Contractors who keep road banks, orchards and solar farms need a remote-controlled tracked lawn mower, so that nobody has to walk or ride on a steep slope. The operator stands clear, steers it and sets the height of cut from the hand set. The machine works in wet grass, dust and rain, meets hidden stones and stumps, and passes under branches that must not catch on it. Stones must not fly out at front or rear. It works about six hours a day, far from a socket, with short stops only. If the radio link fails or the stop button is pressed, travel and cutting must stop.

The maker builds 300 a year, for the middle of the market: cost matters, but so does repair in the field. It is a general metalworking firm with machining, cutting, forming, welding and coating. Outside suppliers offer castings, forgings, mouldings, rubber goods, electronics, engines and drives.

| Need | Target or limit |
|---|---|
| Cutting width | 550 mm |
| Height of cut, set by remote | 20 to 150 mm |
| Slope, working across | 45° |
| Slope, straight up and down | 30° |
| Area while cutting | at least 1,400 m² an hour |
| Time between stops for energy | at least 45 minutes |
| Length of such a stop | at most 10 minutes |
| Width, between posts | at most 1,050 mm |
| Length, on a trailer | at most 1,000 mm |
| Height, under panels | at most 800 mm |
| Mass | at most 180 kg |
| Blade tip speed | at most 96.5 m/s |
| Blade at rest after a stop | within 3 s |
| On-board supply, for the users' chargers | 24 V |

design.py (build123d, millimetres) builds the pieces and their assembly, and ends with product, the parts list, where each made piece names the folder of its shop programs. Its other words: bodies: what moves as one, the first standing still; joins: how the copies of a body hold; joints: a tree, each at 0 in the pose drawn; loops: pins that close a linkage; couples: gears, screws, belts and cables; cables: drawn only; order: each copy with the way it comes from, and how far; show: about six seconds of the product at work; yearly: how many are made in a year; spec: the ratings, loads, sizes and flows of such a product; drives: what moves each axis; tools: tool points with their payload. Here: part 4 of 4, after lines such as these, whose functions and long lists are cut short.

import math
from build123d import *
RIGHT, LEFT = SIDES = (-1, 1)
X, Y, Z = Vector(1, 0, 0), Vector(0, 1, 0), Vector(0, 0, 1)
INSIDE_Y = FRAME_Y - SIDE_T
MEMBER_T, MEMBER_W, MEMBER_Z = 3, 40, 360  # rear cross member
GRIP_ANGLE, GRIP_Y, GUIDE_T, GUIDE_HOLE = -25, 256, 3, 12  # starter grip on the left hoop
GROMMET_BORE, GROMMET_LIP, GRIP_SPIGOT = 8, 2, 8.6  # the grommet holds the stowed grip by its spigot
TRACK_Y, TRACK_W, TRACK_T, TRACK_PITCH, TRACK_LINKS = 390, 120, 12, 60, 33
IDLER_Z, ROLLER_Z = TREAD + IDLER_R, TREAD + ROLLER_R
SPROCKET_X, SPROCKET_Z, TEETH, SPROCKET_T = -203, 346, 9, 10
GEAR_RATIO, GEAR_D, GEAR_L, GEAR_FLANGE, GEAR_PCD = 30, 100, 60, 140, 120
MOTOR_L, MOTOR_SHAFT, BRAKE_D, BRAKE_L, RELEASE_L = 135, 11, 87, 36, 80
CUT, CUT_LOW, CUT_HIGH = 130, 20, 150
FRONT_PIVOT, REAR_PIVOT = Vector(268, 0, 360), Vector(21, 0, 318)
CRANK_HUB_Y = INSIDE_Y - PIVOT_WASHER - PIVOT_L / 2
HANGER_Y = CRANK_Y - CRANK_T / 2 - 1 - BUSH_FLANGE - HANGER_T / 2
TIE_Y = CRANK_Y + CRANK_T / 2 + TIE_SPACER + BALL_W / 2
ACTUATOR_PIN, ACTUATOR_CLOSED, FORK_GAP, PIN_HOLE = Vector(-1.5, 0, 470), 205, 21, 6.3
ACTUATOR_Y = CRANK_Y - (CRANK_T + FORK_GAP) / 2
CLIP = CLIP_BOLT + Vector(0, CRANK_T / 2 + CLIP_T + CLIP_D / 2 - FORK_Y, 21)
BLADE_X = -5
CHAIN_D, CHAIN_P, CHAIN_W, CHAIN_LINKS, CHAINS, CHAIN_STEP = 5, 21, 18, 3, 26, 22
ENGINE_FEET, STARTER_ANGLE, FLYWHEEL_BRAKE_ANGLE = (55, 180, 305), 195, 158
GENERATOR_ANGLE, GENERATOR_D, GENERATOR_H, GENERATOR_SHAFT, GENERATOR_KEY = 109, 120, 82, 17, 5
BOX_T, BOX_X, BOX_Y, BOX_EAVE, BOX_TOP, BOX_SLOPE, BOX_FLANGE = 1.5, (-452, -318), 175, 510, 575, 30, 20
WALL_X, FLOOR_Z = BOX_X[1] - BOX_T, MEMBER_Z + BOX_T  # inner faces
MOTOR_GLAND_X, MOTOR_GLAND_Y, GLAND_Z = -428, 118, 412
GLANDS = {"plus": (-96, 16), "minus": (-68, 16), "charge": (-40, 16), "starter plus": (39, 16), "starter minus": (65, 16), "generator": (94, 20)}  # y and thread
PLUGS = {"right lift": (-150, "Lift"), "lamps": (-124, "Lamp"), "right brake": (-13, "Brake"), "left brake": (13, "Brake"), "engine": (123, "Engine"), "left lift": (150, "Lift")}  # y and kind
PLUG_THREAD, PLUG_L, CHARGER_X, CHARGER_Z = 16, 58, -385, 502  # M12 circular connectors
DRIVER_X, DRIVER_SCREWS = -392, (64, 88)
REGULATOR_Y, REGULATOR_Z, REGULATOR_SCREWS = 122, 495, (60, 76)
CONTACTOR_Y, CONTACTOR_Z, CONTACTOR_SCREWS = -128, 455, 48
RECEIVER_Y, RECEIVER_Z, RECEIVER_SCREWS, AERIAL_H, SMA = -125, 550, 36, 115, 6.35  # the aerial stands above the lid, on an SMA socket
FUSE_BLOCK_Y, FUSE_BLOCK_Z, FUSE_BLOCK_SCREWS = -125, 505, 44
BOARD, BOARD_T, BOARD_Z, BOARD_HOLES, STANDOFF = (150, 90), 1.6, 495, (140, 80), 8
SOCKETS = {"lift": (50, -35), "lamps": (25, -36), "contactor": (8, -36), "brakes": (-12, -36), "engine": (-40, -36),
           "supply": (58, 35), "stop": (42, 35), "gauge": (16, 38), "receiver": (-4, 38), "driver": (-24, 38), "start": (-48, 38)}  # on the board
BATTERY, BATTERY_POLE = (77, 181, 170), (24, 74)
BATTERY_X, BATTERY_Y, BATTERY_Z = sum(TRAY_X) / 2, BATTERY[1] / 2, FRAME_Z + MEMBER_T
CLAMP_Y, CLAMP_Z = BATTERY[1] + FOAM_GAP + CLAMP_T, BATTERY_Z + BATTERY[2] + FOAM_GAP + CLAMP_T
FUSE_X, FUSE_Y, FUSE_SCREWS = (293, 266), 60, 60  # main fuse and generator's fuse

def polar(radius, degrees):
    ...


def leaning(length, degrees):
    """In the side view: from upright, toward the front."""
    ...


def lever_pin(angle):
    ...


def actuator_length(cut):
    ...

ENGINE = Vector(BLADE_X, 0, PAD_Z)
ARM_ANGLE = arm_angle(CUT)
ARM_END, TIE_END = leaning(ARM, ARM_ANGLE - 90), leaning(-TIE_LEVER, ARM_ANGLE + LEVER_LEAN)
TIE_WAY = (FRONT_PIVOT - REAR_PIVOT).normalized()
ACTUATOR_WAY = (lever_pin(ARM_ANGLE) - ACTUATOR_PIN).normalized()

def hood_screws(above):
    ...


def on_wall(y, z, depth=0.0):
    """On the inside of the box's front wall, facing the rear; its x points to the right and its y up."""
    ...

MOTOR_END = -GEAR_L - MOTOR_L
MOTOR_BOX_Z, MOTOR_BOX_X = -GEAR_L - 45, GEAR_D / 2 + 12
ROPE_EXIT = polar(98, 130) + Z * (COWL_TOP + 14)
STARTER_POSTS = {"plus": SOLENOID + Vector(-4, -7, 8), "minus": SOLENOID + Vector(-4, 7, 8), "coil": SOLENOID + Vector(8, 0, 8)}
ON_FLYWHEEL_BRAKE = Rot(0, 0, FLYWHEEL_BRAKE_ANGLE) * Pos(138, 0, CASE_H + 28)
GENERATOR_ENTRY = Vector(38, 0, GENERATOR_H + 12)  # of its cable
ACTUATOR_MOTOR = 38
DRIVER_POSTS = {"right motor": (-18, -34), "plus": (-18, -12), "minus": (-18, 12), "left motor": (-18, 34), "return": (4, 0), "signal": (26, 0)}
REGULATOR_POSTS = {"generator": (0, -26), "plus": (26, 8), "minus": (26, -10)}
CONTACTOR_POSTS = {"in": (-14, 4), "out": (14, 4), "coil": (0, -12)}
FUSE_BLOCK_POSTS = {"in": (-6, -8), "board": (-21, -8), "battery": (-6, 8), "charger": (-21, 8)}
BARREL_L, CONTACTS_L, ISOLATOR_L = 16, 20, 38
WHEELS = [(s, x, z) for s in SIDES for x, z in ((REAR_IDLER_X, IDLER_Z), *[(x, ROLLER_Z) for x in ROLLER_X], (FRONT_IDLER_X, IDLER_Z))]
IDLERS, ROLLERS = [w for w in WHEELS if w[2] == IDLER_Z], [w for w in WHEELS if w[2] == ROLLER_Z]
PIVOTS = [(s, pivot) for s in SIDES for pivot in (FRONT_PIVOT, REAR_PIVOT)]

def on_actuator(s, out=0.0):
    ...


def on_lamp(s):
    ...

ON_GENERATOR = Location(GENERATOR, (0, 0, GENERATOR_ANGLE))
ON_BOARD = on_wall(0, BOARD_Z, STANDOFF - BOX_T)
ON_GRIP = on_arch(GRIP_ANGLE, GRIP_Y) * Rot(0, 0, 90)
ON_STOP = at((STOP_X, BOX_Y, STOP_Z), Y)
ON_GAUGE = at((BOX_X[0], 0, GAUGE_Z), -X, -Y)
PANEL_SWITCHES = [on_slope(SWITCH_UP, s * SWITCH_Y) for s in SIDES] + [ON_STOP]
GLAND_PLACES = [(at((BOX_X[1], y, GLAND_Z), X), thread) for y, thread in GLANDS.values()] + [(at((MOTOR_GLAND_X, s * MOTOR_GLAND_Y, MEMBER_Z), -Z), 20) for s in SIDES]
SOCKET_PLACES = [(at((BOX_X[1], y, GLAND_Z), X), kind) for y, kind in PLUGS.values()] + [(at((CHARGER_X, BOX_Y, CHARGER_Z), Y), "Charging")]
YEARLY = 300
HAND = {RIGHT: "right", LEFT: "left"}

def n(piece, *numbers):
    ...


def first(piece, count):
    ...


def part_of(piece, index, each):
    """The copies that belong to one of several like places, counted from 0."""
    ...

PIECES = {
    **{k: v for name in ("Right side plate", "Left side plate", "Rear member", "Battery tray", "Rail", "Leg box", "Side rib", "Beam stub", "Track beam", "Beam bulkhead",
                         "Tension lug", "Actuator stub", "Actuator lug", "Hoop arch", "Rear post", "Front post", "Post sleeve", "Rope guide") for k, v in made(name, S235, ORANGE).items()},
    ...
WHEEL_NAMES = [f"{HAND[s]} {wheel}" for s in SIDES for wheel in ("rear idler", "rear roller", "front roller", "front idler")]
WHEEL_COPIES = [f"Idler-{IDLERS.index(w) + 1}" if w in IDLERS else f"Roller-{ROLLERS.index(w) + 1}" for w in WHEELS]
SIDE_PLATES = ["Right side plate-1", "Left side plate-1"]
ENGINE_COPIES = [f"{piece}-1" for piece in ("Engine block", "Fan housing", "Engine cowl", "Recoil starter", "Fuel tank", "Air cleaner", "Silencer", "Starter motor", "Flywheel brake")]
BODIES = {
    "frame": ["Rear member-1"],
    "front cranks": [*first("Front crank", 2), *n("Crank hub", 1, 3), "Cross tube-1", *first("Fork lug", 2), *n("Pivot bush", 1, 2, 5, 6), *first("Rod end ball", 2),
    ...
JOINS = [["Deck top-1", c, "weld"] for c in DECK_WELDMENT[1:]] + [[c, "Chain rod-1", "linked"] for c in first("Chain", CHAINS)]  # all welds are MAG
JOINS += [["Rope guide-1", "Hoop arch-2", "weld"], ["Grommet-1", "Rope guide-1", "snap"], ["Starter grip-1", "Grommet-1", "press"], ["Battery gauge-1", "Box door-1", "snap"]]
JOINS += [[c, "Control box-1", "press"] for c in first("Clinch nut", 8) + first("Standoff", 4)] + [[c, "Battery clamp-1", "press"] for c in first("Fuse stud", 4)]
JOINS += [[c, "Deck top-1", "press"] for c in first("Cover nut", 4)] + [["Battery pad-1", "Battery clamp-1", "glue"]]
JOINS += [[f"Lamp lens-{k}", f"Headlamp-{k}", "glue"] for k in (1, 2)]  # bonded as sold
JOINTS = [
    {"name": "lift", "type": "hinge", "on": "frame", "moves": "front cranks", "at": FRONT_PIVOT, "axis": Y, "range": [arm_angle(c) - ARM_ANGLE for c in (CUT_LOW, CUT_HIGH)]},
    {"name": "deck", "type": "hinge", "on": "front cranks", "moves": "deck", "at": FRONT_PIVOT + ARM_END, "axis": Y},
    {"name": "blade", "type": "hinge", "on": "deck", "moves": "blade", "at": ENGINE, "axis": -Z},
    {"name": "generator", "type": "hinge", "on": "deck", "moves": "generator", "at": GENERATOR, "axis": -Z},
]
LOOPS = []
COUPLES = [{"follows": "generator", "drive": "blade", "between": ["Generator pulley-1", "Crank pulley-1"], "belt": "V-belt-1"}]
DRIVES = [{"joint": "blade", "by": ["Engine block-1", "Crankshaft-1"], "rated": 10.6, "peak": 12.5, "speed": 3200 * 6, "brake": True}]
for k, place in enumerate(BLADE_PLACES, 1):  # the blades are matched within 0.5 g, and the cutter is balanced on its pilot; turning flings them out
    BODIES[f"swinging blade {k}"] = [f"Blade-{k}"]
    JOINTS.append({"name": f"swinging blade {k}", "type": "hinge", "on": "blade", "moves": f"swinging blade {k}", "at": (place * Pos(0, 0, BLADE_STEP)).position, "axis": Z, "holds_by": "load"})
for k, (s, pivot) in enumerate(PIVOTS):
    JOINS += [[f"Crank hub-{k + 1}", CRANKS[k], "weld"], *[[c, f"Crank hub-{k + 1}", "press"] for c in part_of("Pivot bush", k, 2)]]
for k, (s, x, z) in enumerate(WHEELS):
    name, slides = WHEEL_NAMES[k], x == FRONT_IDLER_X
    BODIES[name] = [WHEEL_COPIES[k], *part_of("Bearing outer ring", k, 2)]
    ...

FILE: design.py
for i, s in enumerate(SIDES):
    hand, k, rear = HAND[s], i + 1, 2 * i + 2
    BODIES[f"{hand} sprocket"] = [f"{p}-{k}" for p in ("Gearbox output", "Sprocket key", "Sprocket hub", "Sprocket", "Hub washer", "Hub bolt")] + part_of("Sprocket bolt", i, 4)
    BODIES[f"{hand} rotor"] = [f"Motor rotor-{k}"]
    BODIES[f"{hand} rear crank"] = [f"Rear crank-{k}", f"Left-hand rod end ball-{k}", *part_of("Pivot bush", rear - 1, 2),
                                    *[f"{p}-{rear}" for p in ("Crank hub", "Tie spacer", "Tie bolt", "Hanger bush", "Hanger screw", "Hanger nut")]]
    BODIES[f"{hand} tie rod"] = [f"{p}-{k}" for p in ("Tie rod", "Rod end", "Jam nut", "Left-hand rod end", "Left-hand jam nut")]  # turning it levels the deck
    BODIES[f"{hand} actuator"], BODIES[f"{hand} actuator rod"] = [f"Actuator housing-{k}"], [f"{p}-{k}" for p in ("Actuator rod", "Actuator eye", "Actuator eye nut")]
    JOINS += [[SIDE_PLATES[i], c, "weld"] for c in ("Rear member-1", "Battery tray-1", f"Rail-{k}", f"Leg box-{k}", f"Actuator stub-{k}", *part_of("Side rib", i, 3), *part_of("Beam stub", i, 2))]
    JOINS += [[f"Rail-{k}", c, "weld"] for c in (f"Leg box-{k}", *part_of("Side rib", i, 3))] + [[f"Leg box-{k}", c, "weld"] for c in part_of("Beam stub", i, 2)]
    JOINS += [[f"Track beam-{k}", c, "weld"] for c in part_of("Beam stub", i, 2) + part_of("Beam bulkhead", i, 2) + part_of("Tension lug", i, 4)]
    JOINS += [[f"Actuator stub-{k}", c, "weld"] for c in part_of("Actuator lug", i, 2)]
    JOINS += [[f"Hanger plate-{k}", c, "weld"] for c in part_of("Hanger gusset", i, 2)] + [[f"Hanger bush-{rear - 1}", f"Hanger plate-{k}", "press"]]
    JOINS += [[f"Hoop arch-{k}", f"{p}-{k}", "weld"] for p in ("Rear post", "Front post")] + [["Cross tube-1", f"{p}-{k}", "weld"] for p in ("Front crank", "Fork lug")]
    JOINS += [[c, f"{p}-{k}", "weld"] for c, p in zip(part_of("Post sleeve", i, 4), ("Rear post", "Rear post", "Front post", "Front post"))]
    JOINS += [[c, f"{p}-{k}", "crimp"] for c, p in zip(part_of("Rivet nut", i, 4), ("Hoop arch", "Hoop arch", "Front post", "Front post"))]
    JOINTS += [
        {"name": f"{hand} drive", "type": "hinge", "on": "frame", "moves": f"{hand} sprocket", "at": (SPROCKET_X, s * TRACK_Y, SPROCKET_Z), "axis": Y},
        {"name": f"{hand} rotor", "type": "hinge", "on": "frame", "moves": f"{hand} rotor", "at": (SPROCKET_X, s * INSIDE_Y / 2, SPROCKET_Z), "axis": Y},
        {"name": f"{hand} rear crank", "type": "hinge", "on": "frame", "moves": f"{hand} rear crank", "at": REAR_PIVOT + Y * s * CRANK_HUB_Y, "axis": Y},
        {"name": f"{hand} tie rod", "type": "hinge", "on": "front cranks", "moves": f"{hand} tie rod", "at": FRONT_PIVOT + TIE_END + Y * s * TIE_Y, "axis": Y},
        {"name": f"{hand} actuator swing", "type": "hinge", "on": "frame", "moves": f"{hand} actuator", "at": ACTUATOR_PIN + Y * s * ACTUATOR_Y, "axis": Y},
        {"name": f"{hand} actuator", "type": "slide", "on": f"{hand} actuator", "moves": f"{hand} actuator rod", "at": ACTUATOR_PIN + Y * s * ACTUATOR_Y, "axis": ACTUATOR_WAY,
         "range": [actuator_length(c) - actuator_length(CUT) for c in (CUT_LOW, CUT_HIGH)]},
    ]
    LOOPS += [{"between": ["deck", f"{hand} rear crank"], "type": "slot", "at": REAR_PIVOT + ARM_END + Y * s * HANGER_Y, "axis": Y, "along": X},
              {"between": [f"{hand} tie rod", f"{hand} rear crank"], "at": REAR_PIVOT + TIE_END + Y * s * TIE_Y, "axis": Y},
              {"between": [f"{hand} actuator rod", "front cranks"], "at": lever_pin(ARM_ANGLE) + Y * s * ACTUATOR_Y, "axis": Y}]
    COUPLES.append({"follows": f"{hand} rotor", "drive": f"{hand} drive", "ratio": GEAR_RATIO, "between": [f"Motor rotor-{k}", f"Gearbox output-{k}"], "unit": True})
    DRIVES += [{"joint": f"{hand} drive", "by": [f"Motor stator-{k}", f"Motor rotor-{k}"], "rated": 48, "peak": 96, "speed": 600, "brake": True},
               {"joint": f"{hand} actuator", "by": [f"Actuator housing-{k}", f"Actuator rod-{k}"], "rated": 1000, "peak": 1000, "speed": 10, "brake": True}]


def put(names, way=None, travel=40, **more):
    return {"put": [names] if isinstance(names, str) else list(names), **({"from": way, "travel": travel} if way is not None else {}), **more}


def group(name, *steps):
    return {"group": name, "steps": list(steps)}


def axis_of(place):
    return place.z_axis.direction


def chassis_steps():
    steps = [put("Rear member-1")]
    for i, s in enumerate(SIDES):
        k = i + 1
        steps += [group(f"{HAND[s]} beam", put(f"Track beam-{k}"), put(part_of("Beam bulkhead", i, 2), -Z, 100),
                        put(n("Tension lug", 4 * i + 1, 4 * i + 3), -Y), put(n("Tension lug", 4 * i + 2, 4 * i + 4), Y), put(part_of("Beam stub", i, 2), Y * -s)),
                  group(f"{HAND[s]} bracket", put(f"Actuator stub-{k}"), put(part_of("Actuator lug", i, 2), Z)),
                  group(f"{HAND[s]} side", put(SIDE_PLATES[i]), put(f"@{HAND[s]} bracket", Y * -s), put(f"@{HAND[s]} beam", Y * s),
                        put(f"Leg box-{k}", path=[Z * 25, Y * s * 160]), put(f"Rail-{k}", Y * s), put(part_of("Side rib", i, 3), Y * s)),
                  put(f"@{HAND[s]} side", Y * s, 120)]
        if s == RIGHT:
            steps.append(put("Battery tray-1", Y))
    return steps


def wheel_steps(k):
    (s, x, z), name = WHEELS[k], WHEEL_NAMES[k]
    spacers, bearings = part_of("Bearing spacer", k, 3), [[f"Bearing {ring} ring-{2 * k + j}" for ring in ("outer", "inner")] for j in (1, 2)]
    steps = [group(name, put(WHEEL_COPIES[k]), put(bearings[0], -Y), put(f"Axle-{k + 1}", -Y, 120), put(spacers[1], Y, 80), put(bearings[1], Y, 60), put(spacers[0], -Y), put(spacers[2], Y)),
             put("@" + name, -Z, 160)]
    if z == ROLLER_Z:
        return steps + [put(c, Y * wall, 26) for c, wall in zip(part_of("Roller bolt", ROLLERS.index(WHEELS[k]), 2), SIDES)]
    way = X if x > 0 else -X
    for j, wall in enumerate(SIDES, 2 * IDLERS.index(WHEELS[k]) + 1):
        near, far = n("Tension nut", 2 * j, 2 * j - 1)[::1 if x > 0 else -1]
        steps += [group(f"tension screw {j}", put(f"Tension screw-{j}"), put(near, -way, 50)), put(f"@tension screw {j}", way, 60), put(far, path=[-way * (30 if x > 0 else 54), Z * -80]),
                  put(f"Tension washer-{j}", Z), put(f"Idler bolt-{j}", Y * wall, 47)]
    return steps


def drive_steps(i):
    k, out = i + 1, Y * SIDES[i]
    return [put([f"{p}-{k}" for p in ("Gearbox housing", "Gearbox output", "Motor stator", "Motor rotor", "Motor brake")], path=[out * -112, Z * 200]),
            put(part_of("Gearbox bolt", i, 4), out), put(f"Sprocket key-{k}", Z), put(f"Sprocket hub-{k}", out, 50), put(f"Sprocket-{k}", out), put(part_of("Sprocket bolt", i, 4), out),
            put(f"Hub washer-{k}", out), put(f"Hub bolt-{k}", out), put(f"Track-{k}", in_place="wound")]  # it is endless, and is levered on with the idlers run in


def bush_steps(k):
    return [put(c, Y * way) for c, way in zip(part_of("Pivot bush", k, 2), SIDES)]


def pivot_steps(k):
    out = Y * PIVOTS[k][0]
    return [put(f"Pivot washer-{k + 1}", X, 60), put(f"Pivot screw-{k + 1}", -out, 62), put(f"Pivot nut-{k + 1}", out, 16)]


def lift_steps():
    steps = []
    for i, s in enumerate(SIDES):
        k, rear, out = i + 1, 2 * i + 2, Y * s
        steps += [group(f"{HAND[s]} tie rod", put(f"Tie rod-{k}"), put(f"Left-hand jam nut-{k}", -TIE_WAY), put(f"Jam nut-{k}", TIE_WAY),
                        put([f"Left-hand rod end-{k}", f"Left-hand rod end ball-{k}"], -TIE_WAY), put([f"Rod end-{k}", f"Rod end ball-{k}"], TIE_WAY)),
                  group(f"{HAND[s]} rear crank", put(f"Rear crank-{k}"), put(f"Crank hub-{rear}", out), *bush_steps(rear - 1), put(f"Tie spacer-{rear}", out), put(f"@{HAND[s]} tie rod", out), put(f"Tie bolt-{rear}", out)),
                  put(f"@{HAND[s]} rear crank", path=[out * -120, Z * 200]), *pivot_steps(rear - 1)]
    steps += [group("front cranks", put("Cross tube-1"), *[step for i, s in enumerate(SIDES) for step in (put(f"Fork lug-{i + 1}", Y * s), put(f"Front crank-{i + 1}", Y * s), put(f"Crank hub-{2 * i + 1}", Y * s))],
                    *bush_steps(0), *bush_steps(2)), put("@front cranks", Z, 200)]
    for i, s in enumerate(SIDES):
        steps += [*pivot_steps(2 * i), put(f"Tie spacer-{2 * i + 1}", X, 100), put(f"Tie bolt-{2 * i + 1}", Y * s)]
    return steps


def deck_steps():
    chains = first("Chain", CHAINS)
    return [group("power unit", put("Engine pad-1"), put([*ENGINE_COPIES, "Crankshaft-1"], Z, 100), put(first("Engine bolt", 3), -Z), put("Tail pipe-1", -Z), put("Tail pipe screw-1", X),
                  put(["Generator stator-1", "Generator rotor-1"], path=[Z * 38, Y * 150]), put(first("Generator bolt", 2), -Z), put(first("Generator nut", 2), Z, 14),
                  put("Crank key-1", X, 10), put("Crank pulley-1", -Z, 80), put("Generator key-1", polar(1, GENERATOR_ANGLE), 10), put("Generator pulley-1", -Z),
                  put("Pulley washer-1", -Z), put("Pulley bolt-1", -Z), put("V-belt-1", in_place="wound")),  # it is endless, and is laid on with the generator slid in
            group("cutter", put("Blade carrier-1"), put(first("Blade", 2), -Z), put(first("Blade pin", 2), -Z), put(first("Blade nut", 2), Z)),
            group("curtain", put("Chain rod-1"), put(chains, along="Chain rod-1"), put("Chain nut-3", -Y), put("Chain nut-4", Y)),
            group("deck", put("Deck top-1"), put("Deck baffle-1", -Z), put("Deck side-1", -Y), put("Deck side-2", Y), put(first("Chain hook", 3), -X), put(first("Hanger plate", 2), Z), put(first("Hanger gusset", 4), Z),
                  put(first("Cover nut", 4), Z), put(n("Hanger bush", 1, 2), -Y), put(n("Hanger bush", 3, 4), Y), put("@curtain", path=[Z * 12, X * -40]), put("Chain nut-1", -Y), put("Chain nut-2", Y),
                  put("Front flap-1", X), put("Flap strip-1", X), put(first("Flap bolt", 5), X), put(first("Flap nut", 5), -X, 14),
                  put("@power unit", Z, 250), put(first("Pad bolt", 6), -Z), put(n("Pad nut", 1, 2, 3), path=[Z * 14, X * -250]), put(n("Pad nut", 4, 5, 6), path=[Z * 14, X * 250]),
                  put("Belt cover-1", -Z, 100), put(first("Cover bolt", 4), -Z), put("Blade hub-1", -Z, 100), put("@cutter", -Z), put("Centre washer-1", -Z), put(first("Blade bolt", 2), -Z), put("Centre bolt-1", -Z, 80)),
            put("@deck", -Z, 600), put(n("Hanger screw", 1, 2), Y, 24), put(n("Hanger screw", 3, 4), -Y, 24),
            *[put(part_of("Hanger nut", i, 2), path=[Y * s * 8, Z * 200]) for i, s in enumerate(SIDES)],
            *[step for i, s in enumerate(SIDES) for step in (put([f"{p}-{i + 1}" for p in ("Actuator housing", "Actuator rod", "Actuator eye", "Actuator eye nut")], turn={"at": lever_pin(ARM_ANGLE), "axis": Y, "angle": 20}, path=[leaning(40, -70), Z * 200]),
                                                                put(part_of("Clevis pin", i, 2), Y * s, 45), put(part_of("E-clip", i, 2), Z, 6))]]


def gland_steps():
    steps = []
    for k, (place, size) in enumerate(GLAND_PLACES):
        number = [other for _, other in GLAND_PLACES[:k + 1]].count(size)
        steps += [put(f"Gland M{size}-{number}", axis_of(place)), put(f"Gland nut M{size}-{number}", -axis_of(place), 10)]
    for k, (place, kind) in enumerate(SOCKET_PLACES):
        number = [other for _, other in SOCKET_PLACES[:k + 1]].count(kind)
        steps += [put(f"{kind} socket-{number}", axis_of(place)), put(f"Socket nut-{k + 1}", path=[axis_of(place) * -20, Y * math.copysign(20, -place.position.Y), X * -130])]
    return steps


def switch_steps(k, switch, away):
    out = axis_of(PANEL_SWITCHES[k])
    return [put(switch, out, 50), put(f"Panel nut-{k}", path=[out * -45, away * 130])]


def electrics_steps():
    slope = leaning(1, -BOX_SLOPE)
    return [*[put(c, path=[Z * 52, X * 150]) for c in first("Battery", 2)],
            group("battery clamp", put("Battery clamp-1"), put(first("Fuse stud", 4), -Z), put("Battery pad-1", -Z), put(first("Fuse holder", 2), Z), put(first("Fuse nut", 4), Z)),
            put("@battery clamp", path=[Z * 25, X * -30, Z * 350]), put(first("Clamp bolt", 2), -X, 18), put(first("Clamp nut", 2), X, 14),
            group("box", put("Control box-1"), *[put(part_of("Clinch nut", k, 2), path=[way * 10, Y * -s * 40, way * -120]) for k, (s, way) in enumerate((s, way) for s in SIDES for way in (X, -slope))],
                  put(first("Standoff", 4), X), *gland_steps(),
                  put("Motor driver-1", -X, 120), put(n("Module screw", 11, 12, 13, 14), -Z), put("Regulator-1", path=[X * -20, Y * -20, X * -130]), put("Contactor-1", path=[X * -20, Y * 20, X * -130]),
                  put("Receiver-1", -X, 70), put("Fuse block-1", -X, 70), put(first("Module screw", 10), X), put("Aerial-1", X),
                  put("Control board-1", -X, 140), put(first("Board screw", 4), -X), *switch_steps(2, "Stop button-1", -X)),
            put("@box", Z, 100), put(first("Box bolt", 4), Z, 13), put(first("Box nut", 4), path=[Z * -14, X * 65, Z * 350]),
            put([*first("Lift plug", 2), *first("Brake plug", 2), "Lamp plug-1", "Engine plug-1"], path=[X * 30, Z * 300]), put("Cable clip-1", path=[Y * 20, Z * 250]), put("Clip screw-1", path=[Y * 32, Z * 250]),
            group("lid", put("Box lid-1"), put("Isolator-1", path=[slope * -15, X * 130]), put("Isolator knob-1", slope), *switch_steps(1, "Start button-1", X)),
            put("@lid", Z, 120), put(n("Lid screw", 3, 4, 7, 8), slope),
            group("door", put("Box door-1"), put("Battery gauge-1", -X)), put("@door", path=[Z * -12, X * -60]), put(n("Lid screw", 1, 2, 5, 6), -X)]

def guard_steps():
    steps, ways = [], [axis_of(p) for p in hood_screws(0)]
    for i, s in enumerate(SIDES):
        k = i + 1
        steps += [group(f"{HAND[s]} hoop", put(f"Hoop arch-{k}"), put([f"Rear post-{k}", f"Front post-{k}"], -Z), put(part_of("Post sleeve", i, 4), Y),
                        *[put("Rope guide-1", Z)] * i, *[put(f"Rivet nut-{j + 1}", ways[j]) for j in range(4 * i, 4 * i + 4)]),
                  put(f"@{HAND[s]} hoop", Z, 200), put(part_of("Post bolt", i, 4), Y * s), put(part_of("Post nut", i, 4), Y * -s, 12)]
    return steps + [group("hood", put("Hood-1"), *[put([f"Headlamp-{k}", f"Lamp lens-{k}"], X) for k in (1, 2)], put(first("Lamp screw", 4), -X, 12)), put("@hood", X + Z, 100),
                    *[put(f"Hood screw-{j + 1}", way) for j, way in enumerate(ways)], put("Grommet-1", axis_of(ON_GRIP)), put("Starter grip-1", axis_of(ON_GRIP))]


ORDER = [*chassis_steps(), *[step for k in range(len(WHEELS)) for step in wheel_steps(k)], *drive_steps(0), *drive_steps(1), *lift_steps(), *deck_steps(), *electrics_steps(), *guard_steps()]
LOWERED = actuator_length(CUT_LOW + 25) - actuator_length(CUT)


def cable(d, *corners, finish="black rubber", on="frame"):
    """Straight runs between the corners, and bends a little over three diameters in radius."""
    points = [Vector(c) for c in corners]
    ways = [(b - a).normalized() for a, b in zip(points, points[1:])]
    through = [[on, points[0], ways[0]]]
    for p, before, after in zip(points[1:], ways, ways[1:]):
        half = math.radians(before.get_angle(after)) / 2
        reach = max(3.2 * d * math.tan(half), d)
        apex = [(p + (after - before).normalized() * reach * math.tan(half / 2), (before + after).normalized())] if half > 0.6 else []
        for q, way in ((p - before * reach, before), *apex, (p + after * reach, after)):
            if (q - through[-1][1]).dot(way) > 1:
                through.append([on, q, way])
    return {"d": d, "finish": finish, "through": through + [[on, points[-1], ways[-1]]]}


def joined(*runs):
    """One cable of several runs; it hangs free from each to the next."""
    return {**runs[0], "through": [point for run in runs for point in run["through"]]}


def socket(name, shift=0.0):
    u, v = SOCKETS[name]
    return (ON_BOARD * Pos(u + shift, v, BOARD_T)).position


def driver_post(name):
    return Vector(DRIVER_X, 0, FLOOR_Z + 26) + Vector(*DRIVER_POSTS[name])


def regulator_post(name):
    return (on_wall(REGULATOR_Y, REGULATOR_Z) * Pos(*REGULATOR_POSTS[name], 26)).position


def contactor_post(name):
    return (on_wall(CONTACTOR_Y, CONTACTOR_Z) * Pos(*CONTACTOR_POSTS[name], 42)).position


def fuse_post(name):
    return (on_wall(FUSE_BLOCK_Y, FUSE_BLOCK_Z) * Pos(*FUSE_BLOCK_POSTS[name], 22)).position


def in_lane(x, *points):
    """The points, moved to the lane at x in which the cable crosses the box."""
    return [Vector(x, p.Y, p.Z) for p in points]


def at_gland(name, x):
    return Vector(x, GLANDS[name][0], GLAND_Z)


def at_plug(name, x):
    return Vector(x, PLUGS[name][0], GLAND_Z)


def to_wall(start, name, lane):
    """From a socket on the board to one in the front wall."""
    return cable(4, start, *in_lane(lane, start, at_plug(name, 0)), at_plug(name, BOX_X[1] - 19))


def from_plug(name, x):
    return [at_plug(name, BOX_X[1] + PLUG_L), at_plug(name, x)]


def through_clip(y, z):
    return [CLIP + Vector(-70, y, z), CLIP + Vector(150, y, z)]


def pole(s, end):
    return Vector(BATTERY_X + BATTERY_POLE[0], s * BATTERY_Y + end * BATTERY_POLE[1], BATTERY_Z + BATTERY[2] + 8)


def lamp_entry(s, shift=0.0):
    return (on_lamp(s) * Pos(shift, 0, -5)).position


def motor_cable(s):
    post, gland_at = driver_post(f"{HAND[s]} motor"), Vector(MOTOR_GLAND_X, s * MOTOR_GLAND_Y, MEMBER_Z)
    entry = Vector(SPROCKET_X - 36, s * (INSIDE_Y + MOTOR_BOX_Z), SPROCKET_Z + MOTOR_BOX_X)
    return cable(11, post, post + Z * 42, (gland_at.X, gland_at.Y, post.Z + 42), gland_at - Z * 96, (-376, s * 252, 372), entry - X * 45, entry)


def lift_cable(s):
    entry = on_actuator(s) * Pos(-ACTUATOR_MOTOR, 0, 6)
    return joined(cable(4, *from_plug(f"{HAND[s]} lift", -248), (-225, s * 156, 440), (-170, s * 235, 440), (-140, s * 245, 445)),
                  cable(4, entry.position - ACTUATOR_WAY * 15, entry.position, on=f"{HAND[s]} actuator"))


def brake_cable(s):
    entry = Vector(SPROCKET_X - 26, s * (INSIDE_Y + MOTOR_END - BRAKE_L), SPROCKET_Z)
    return cable(4, *from_plug(f"{HAND[s]} brake", entry.X), (entry.X, s * 30, entry.Z), entry)


def starter_cable(name, finish):
    """It arches over to the engine, with slack for the deck's whole lift."""
    gland_name, post, end = f"starter {name}", driver_post(name) + X * 3, ENGINE + STARTER_POSTS[name]
    rise = at_gland(gland_name, -265)
    return joined(cable(7, post, post + Z * 28, at_gland(gland_name, -362), rise, rise + Vector(25, -10, 80), rise + Vector(65, -30, 80), finish=finish),
                  cable(7, end + Z * 22, end, on="deck"))


RED = "red rubber"
MAIN_FUSE, CHARGE_FUSE = [[Vector(x, FUSE_Y + s * (FUSE_SCREWS / 2 - 8), CLAMP_Z + 16) for s in SIDES] for x in FUSE_X]
ISOLATOR_IN, ISOLATOR_OUT = [(PANEL_SWITCHES[0] * Pos(u, v, -ISOLATOR_L)).position for u, v in ((-11, 8), (8, -6))]
START_END, STOP_END = (PANEL_SWITCHES[1] * Pos(-10, 0, -BARREL_L - 13)).position, (ON_STOP * Pos(0, 0, -BARREL_L - CONTACTS_L)).position
RECEIVER_POST, GAUGE_BACK = (on_wall(RECEIVER_Y, RECEIVER_Z) * Pos(-14, 0, 18)).position, (ON_GAUGE * Pos(0, 20, -14)).position
RISER = (ON_GENERATOR * Pos(GENERATOR_ENTRY)).position
BRAKE_ENTRY, BRAKE_WAY, STARTER_COIL = ENGINE + ON_FLYWHEEL_BRAKE.position, polar(1, FLYWHEEL_BRAKE_ANGLE), ENGINE + STARTER_POSTS["coil"]
CHARGER_END = Vector(CHARGER_X, BOX_Y - 19, CHARGER_Z)

# Supply: two 12 V 24 Ah batteries in series give 24 V through an 80 A fuse and the isolator.
#   The generator's regulator gives 28 V 43 A to the batteries' own pole, through a second 80 A fuse, 10 mm2: the isolator cuts all loads from both.
#   The charging socket lies on the batteries' side of the isolator, 1.5 mm2, fused at 5 A.
#   Drive rail, 24 V, 56 A rated and 112 A for seconds: isolator to contactor to motor driver and starter, 10 mm2.
#   Control rail, 24 V, 9 A at most: isolator to fuse block, 10 A, to the board, 1.5 mm2; there it forks into fuses of 5 A (lift), 4 A (stop circuit), 2 A (lamps) and 1 A (logic).
#   Logic rail, 5 V, 0.1 A: from the board's regulator to its processor, its tilt sensor and the receiver; signal leads are 0.25 mm2.
# Track motors, 28 A each and 56 A at peak: one channel of the driver each, 2 x 6 mm2 through the floor of the box; they have no encoders.
# Contactor's coil, 0.3 A: the enable relay, 2 x 0.75 mm2. The brake and run relays take their power from behind it, and the start relay from behind the run relay.
# Track brakes, 0.5 A each: the brake relay, 2 x 0.75 mm2. They lift once the driver has torque, and close with the sticks at rest while the contactor stays in.
# Lift actuators, 2.1 A each: the up and down relays, 2 x 0.75 mm2; their limit switches are inside them.
# Headlamps, 0.75 A together: the lamp relay, 2 x 0.75 mm2.
# Flywheel brake, 0.5 A: the run relay, 3 x 0.75 mm2 with the starter's solenoid. Without power, or with its plug out, it earths the magneto and stops the blade in 2.5 s.
# Starter, 60 A for seconds: the drive rail; its solenoid, 1.5 A: the start relay, which the start button or the radio asks for. Generator: the regulator, 3 x 6 mm2.
# Stop button, 4 x 1 mm2: one contact opens the lift's supply, the other that of all relay coils. Flywheel brake and starter solenoid drop at once;
#   a delay relay on the board, fed from before the button, holds contactor and track brakes for 1.2 s, while the driver ramps the tracks down. A lost radio does the same.
CABLES = [
    cable(7, pole(RIGHT, 1) + Y * 7, pole(LEFT, -1) - Y * 7),
    cable(7, pole(LEFT, 1) - Y * 7, pole(LEFT, 1) - Y * 25, MAIN_FUSE[1] + Y * 28, MAIN_FUSE[1], finish=RED),
    cable(7, pole(LEFT, 1) + Z * 4, pole(LEFT, 1) + Vector(-8, 0, 34), CHARGE_FUSE[1] + Vector(0, 70, 16), CHARGE_FUSE[1] + Y * 28, CHARGE_FUSE[1], finish=RED),
    cable(7, ISOLATOR_IN, ISOLATOR_IN - Z * 36, at_gland("plus", ISOLATOR_IN.X), at_gland("plus", -250), *through_clip(0, 5.5), (FUSE_X[0], -170, MAIN_FUSE[0].Z + 10), MAIN_FUSE[0] - Y * 60, MAIN_FUSE[0], finish=RED),
    cable(7, regulator_post("plus"), *in_lane(-387, regulator_post("plus"), at_gland("charge", 0) + Z * 20), at_gland("charge", -355), at_gland("charge", -250), *through_clip(5.5, 0),
          (215, CLIP.Y + 20, CHARGE_FUSE[0].Z), (FUSE_X[1], -130, CHARGE_FUSE[0].Z), CHARGE_FUSE[0], finish=RED),
    cable(7, driver_post("minus"), driver_post("minus") + Z * 42, at_gland("minus", -362), at_gland("minus", -250), *through_clip(0, -5.5), (215, CLIP.Y, pole(RIGHT, -1).Z + 2),
          (pole(RIGHT, -1).X, CLIP.Y, pole(RIGHT, -1).Z), pole(RIGHT, -1) - Y * 7),
    cable(7, ISOLATOR_OUT, contactor_post("in") + Vector(3, 0, 30), contactor_post("in") + Vector(3, 0, 4), finish=RED),
    cable(7, contactor_post("out"), *in_lane(driver_post("plus").X, contactor_post("out")), driver_post("plus") + Z * 72, driver_post("plus"), finish=RED),
    cable(7, regulator_post("minus"), *in_lane(driver_post("return").X, regulator_post("minus")), driver_post("return") + Z * 82, driver_post("return")),
    starter_cable("plus", RED), starter_cable("minus", "black rubber"),
    *[motor_cable(s) for s in SIDES],
    *[to_wall(socket("brakes", -3 * s), f"{HAND[s]} brake", -354) for s in SIDES], *[brake_cable(s) for s in SIDES],
    to_wall(socket("lift", 3), "right lift", -368), to_wall(socket("lift", -3), "left lift", -358), *[lift_cable(s) for s in SIDES],
    to_wall(socket("lamps"), "lamps", -362), to_wall(socket("engine"), "engine", -354),
    cable(4, *from_plug("lamps", -240), *through_clip(-6.5, 0), (235, CLIP.Y - 6.5, 440), lamp_entry(RIGHT, -2.2) - X * 45, lamp_entry(RIGHT, -2.2)),
    cable(4, lamp_entry(RIGHT, 2.2), lamp_entry(RIGHT, 2.2) - X * 18, lamp_entry(LEFT) - X * 18, lamp_entry(LEFT)),
    joined(cable(10, regulator_post("generator"), *in_lane(-381, regulator_post("generator"), at_gland("generator", 0)), at_gland("generator", -262), (-236, 100, 460)),
           cable(10, RISER + Z * 70, RISER, on="deck")),
    joined(cable(4, *from_plug("engine", -245), (-228, 112, 445)), cable(4, BRAKE_ENTRY + BRAKE_WAY * 16 + Z * 30, BRAKE_ENTRY + BRAKE_WAY * 16, BRAKE_ENTRY, on="deck")),
    cable(3, BRAKE_ENTRY - Z * 12, BRAKE_ENTRY - Z * 12 + BRAKE_WAY * 12, STARTER_COIL + Vector(-4, 16, 20), STARTER_COIL + Z * 12, STARTER_COIL, on="deck"),
    cable(3, fuse_post("in"), *in_lane(-358, fuse_post("in"), fuse_post("in") + Y * 16, contactor_post("in") + Y * 26), contactor_post("in") + Vector(3.5, 4, 0), finish=RED),
    cable(3, socket("supply", 2), *in_lane(-353, socket("supply", 2), fuse_post("board")), fuse_post("board"), finish=RED),
    cable(3, socket("supply", -2), *in_lane(-374, socket("supply", -2)), driver_post("return") + Vector(6, -10, 40), driver_post("return") + Vector(3, -4, 0)),
    cable(3, fuse_post("battery"), fuse_post("battery") + Vector(-12, 0, -4), ISOLATOR_IN + Vector(8, 0, -14), ISOLATOR_IN + X * 3, finish=RED),
    cable(3, fuse_post("charger"), *in_lane(-357, fuse_post("charger"), Vector(0, 60, 495)), (-390, 100, 488), CHARGER_END + Vector(0, -18, 2), CHARGER_END + Z * 2, finish=RED),
    cable(3, CHARGER_END - Z * 2, CHARGER_END - Vector(0, 16, 2), regulator_post("minus") + Vector(-22, 16, 0), regulator_post("minus") + Y * 4),
    cable(4, socket("contactor"), *in_lane(-376, socket("contactor"), contactor_post("coil")), contactor_post("coil")),
    cable(3, socket("receiver"), *in_lane(-350, socket("receiver"), socket("receiver") + Vector(0, -20, 16), RECEIVER_POST), RECEIVER_POST),
    cable(4, socket("driver"), *in_lane(driver_post("signal").X, socket("driver"), Vector(0, 0, 430)), driver_post("signal")),
    cable(3, socket("gauge"), *in_lane(-372, socket("gauge")), (-420, -70, 500), (-420, -70, 470), GAUGE_BACK + Vector(16, -25, 18), GAUGE_BACK + X * 16, GAUGE_BACK),  # with slack for the door
    cable(3, socket("start"), *in_lane(-372, socket("start")), START_END - Y * 40, START_END),
    cable(4, socket("stop"), *in_lane(-385, socket("stop")), (-404, 60, 505), STOP_END - Y * 35, STOP_END),
    # The starter rope hangs slack from a knot at the engine to the grip, so that the sinking deck doesn't draw it out; the knot is not drawn
    {"d": 4, "finish": "white cord", "through": [["deck", ENGINE + ROPE_EXIT, polar(1, 130)], ["frame", (-185, 215, 490), polar(1, 135)], ["frame", (ON_GRIP * Pos(0, 0, GUIDE_T + GROMMET_LIP - 10)).position, axis_of(ON_GRIP)]]},
]

# It works across banks of 45 degrees, and straight up and down those of 30; the driver ramps each start and stop over a second
product = {
    "name": "Radio-controlled tracked slope mower, 550 mm",
    "yearly": YEARLY,
    "pieces": PIECES, "bodies": BODIES, "joins": JOINS, "joints": JOINTS, "loops": LOOPS, "couples": COUPLES, "drives": DRIVES, "order": ORDER,
    "cables": CABLES,
    "tools": [{"on": "Blade carrier-1", "at": [BLADE_X, 0, CUT], "payload_kg": 0}],
    "show": [{"move": {"right actuator": LOWERED, "left actuator": LOWERED, "blade": 720}, "seconds": 2},
             {"move": {"right drive": 720, "left drive": 720, "blade": 2880}, "seconds": 2.5, "steady": True},
             {"move": {"right actuator": 0, "left actuator": 0, "right drive": 1080, "left drive": 360, "blade": 3600}, "seconds": 2}],
    "spec": {"grams": 140000, "volts": 24,
             "loads": [{"joint": "right drive", "newton_metres": 96}, {"joint": "left drive", "newton_metres": 96}]},
}
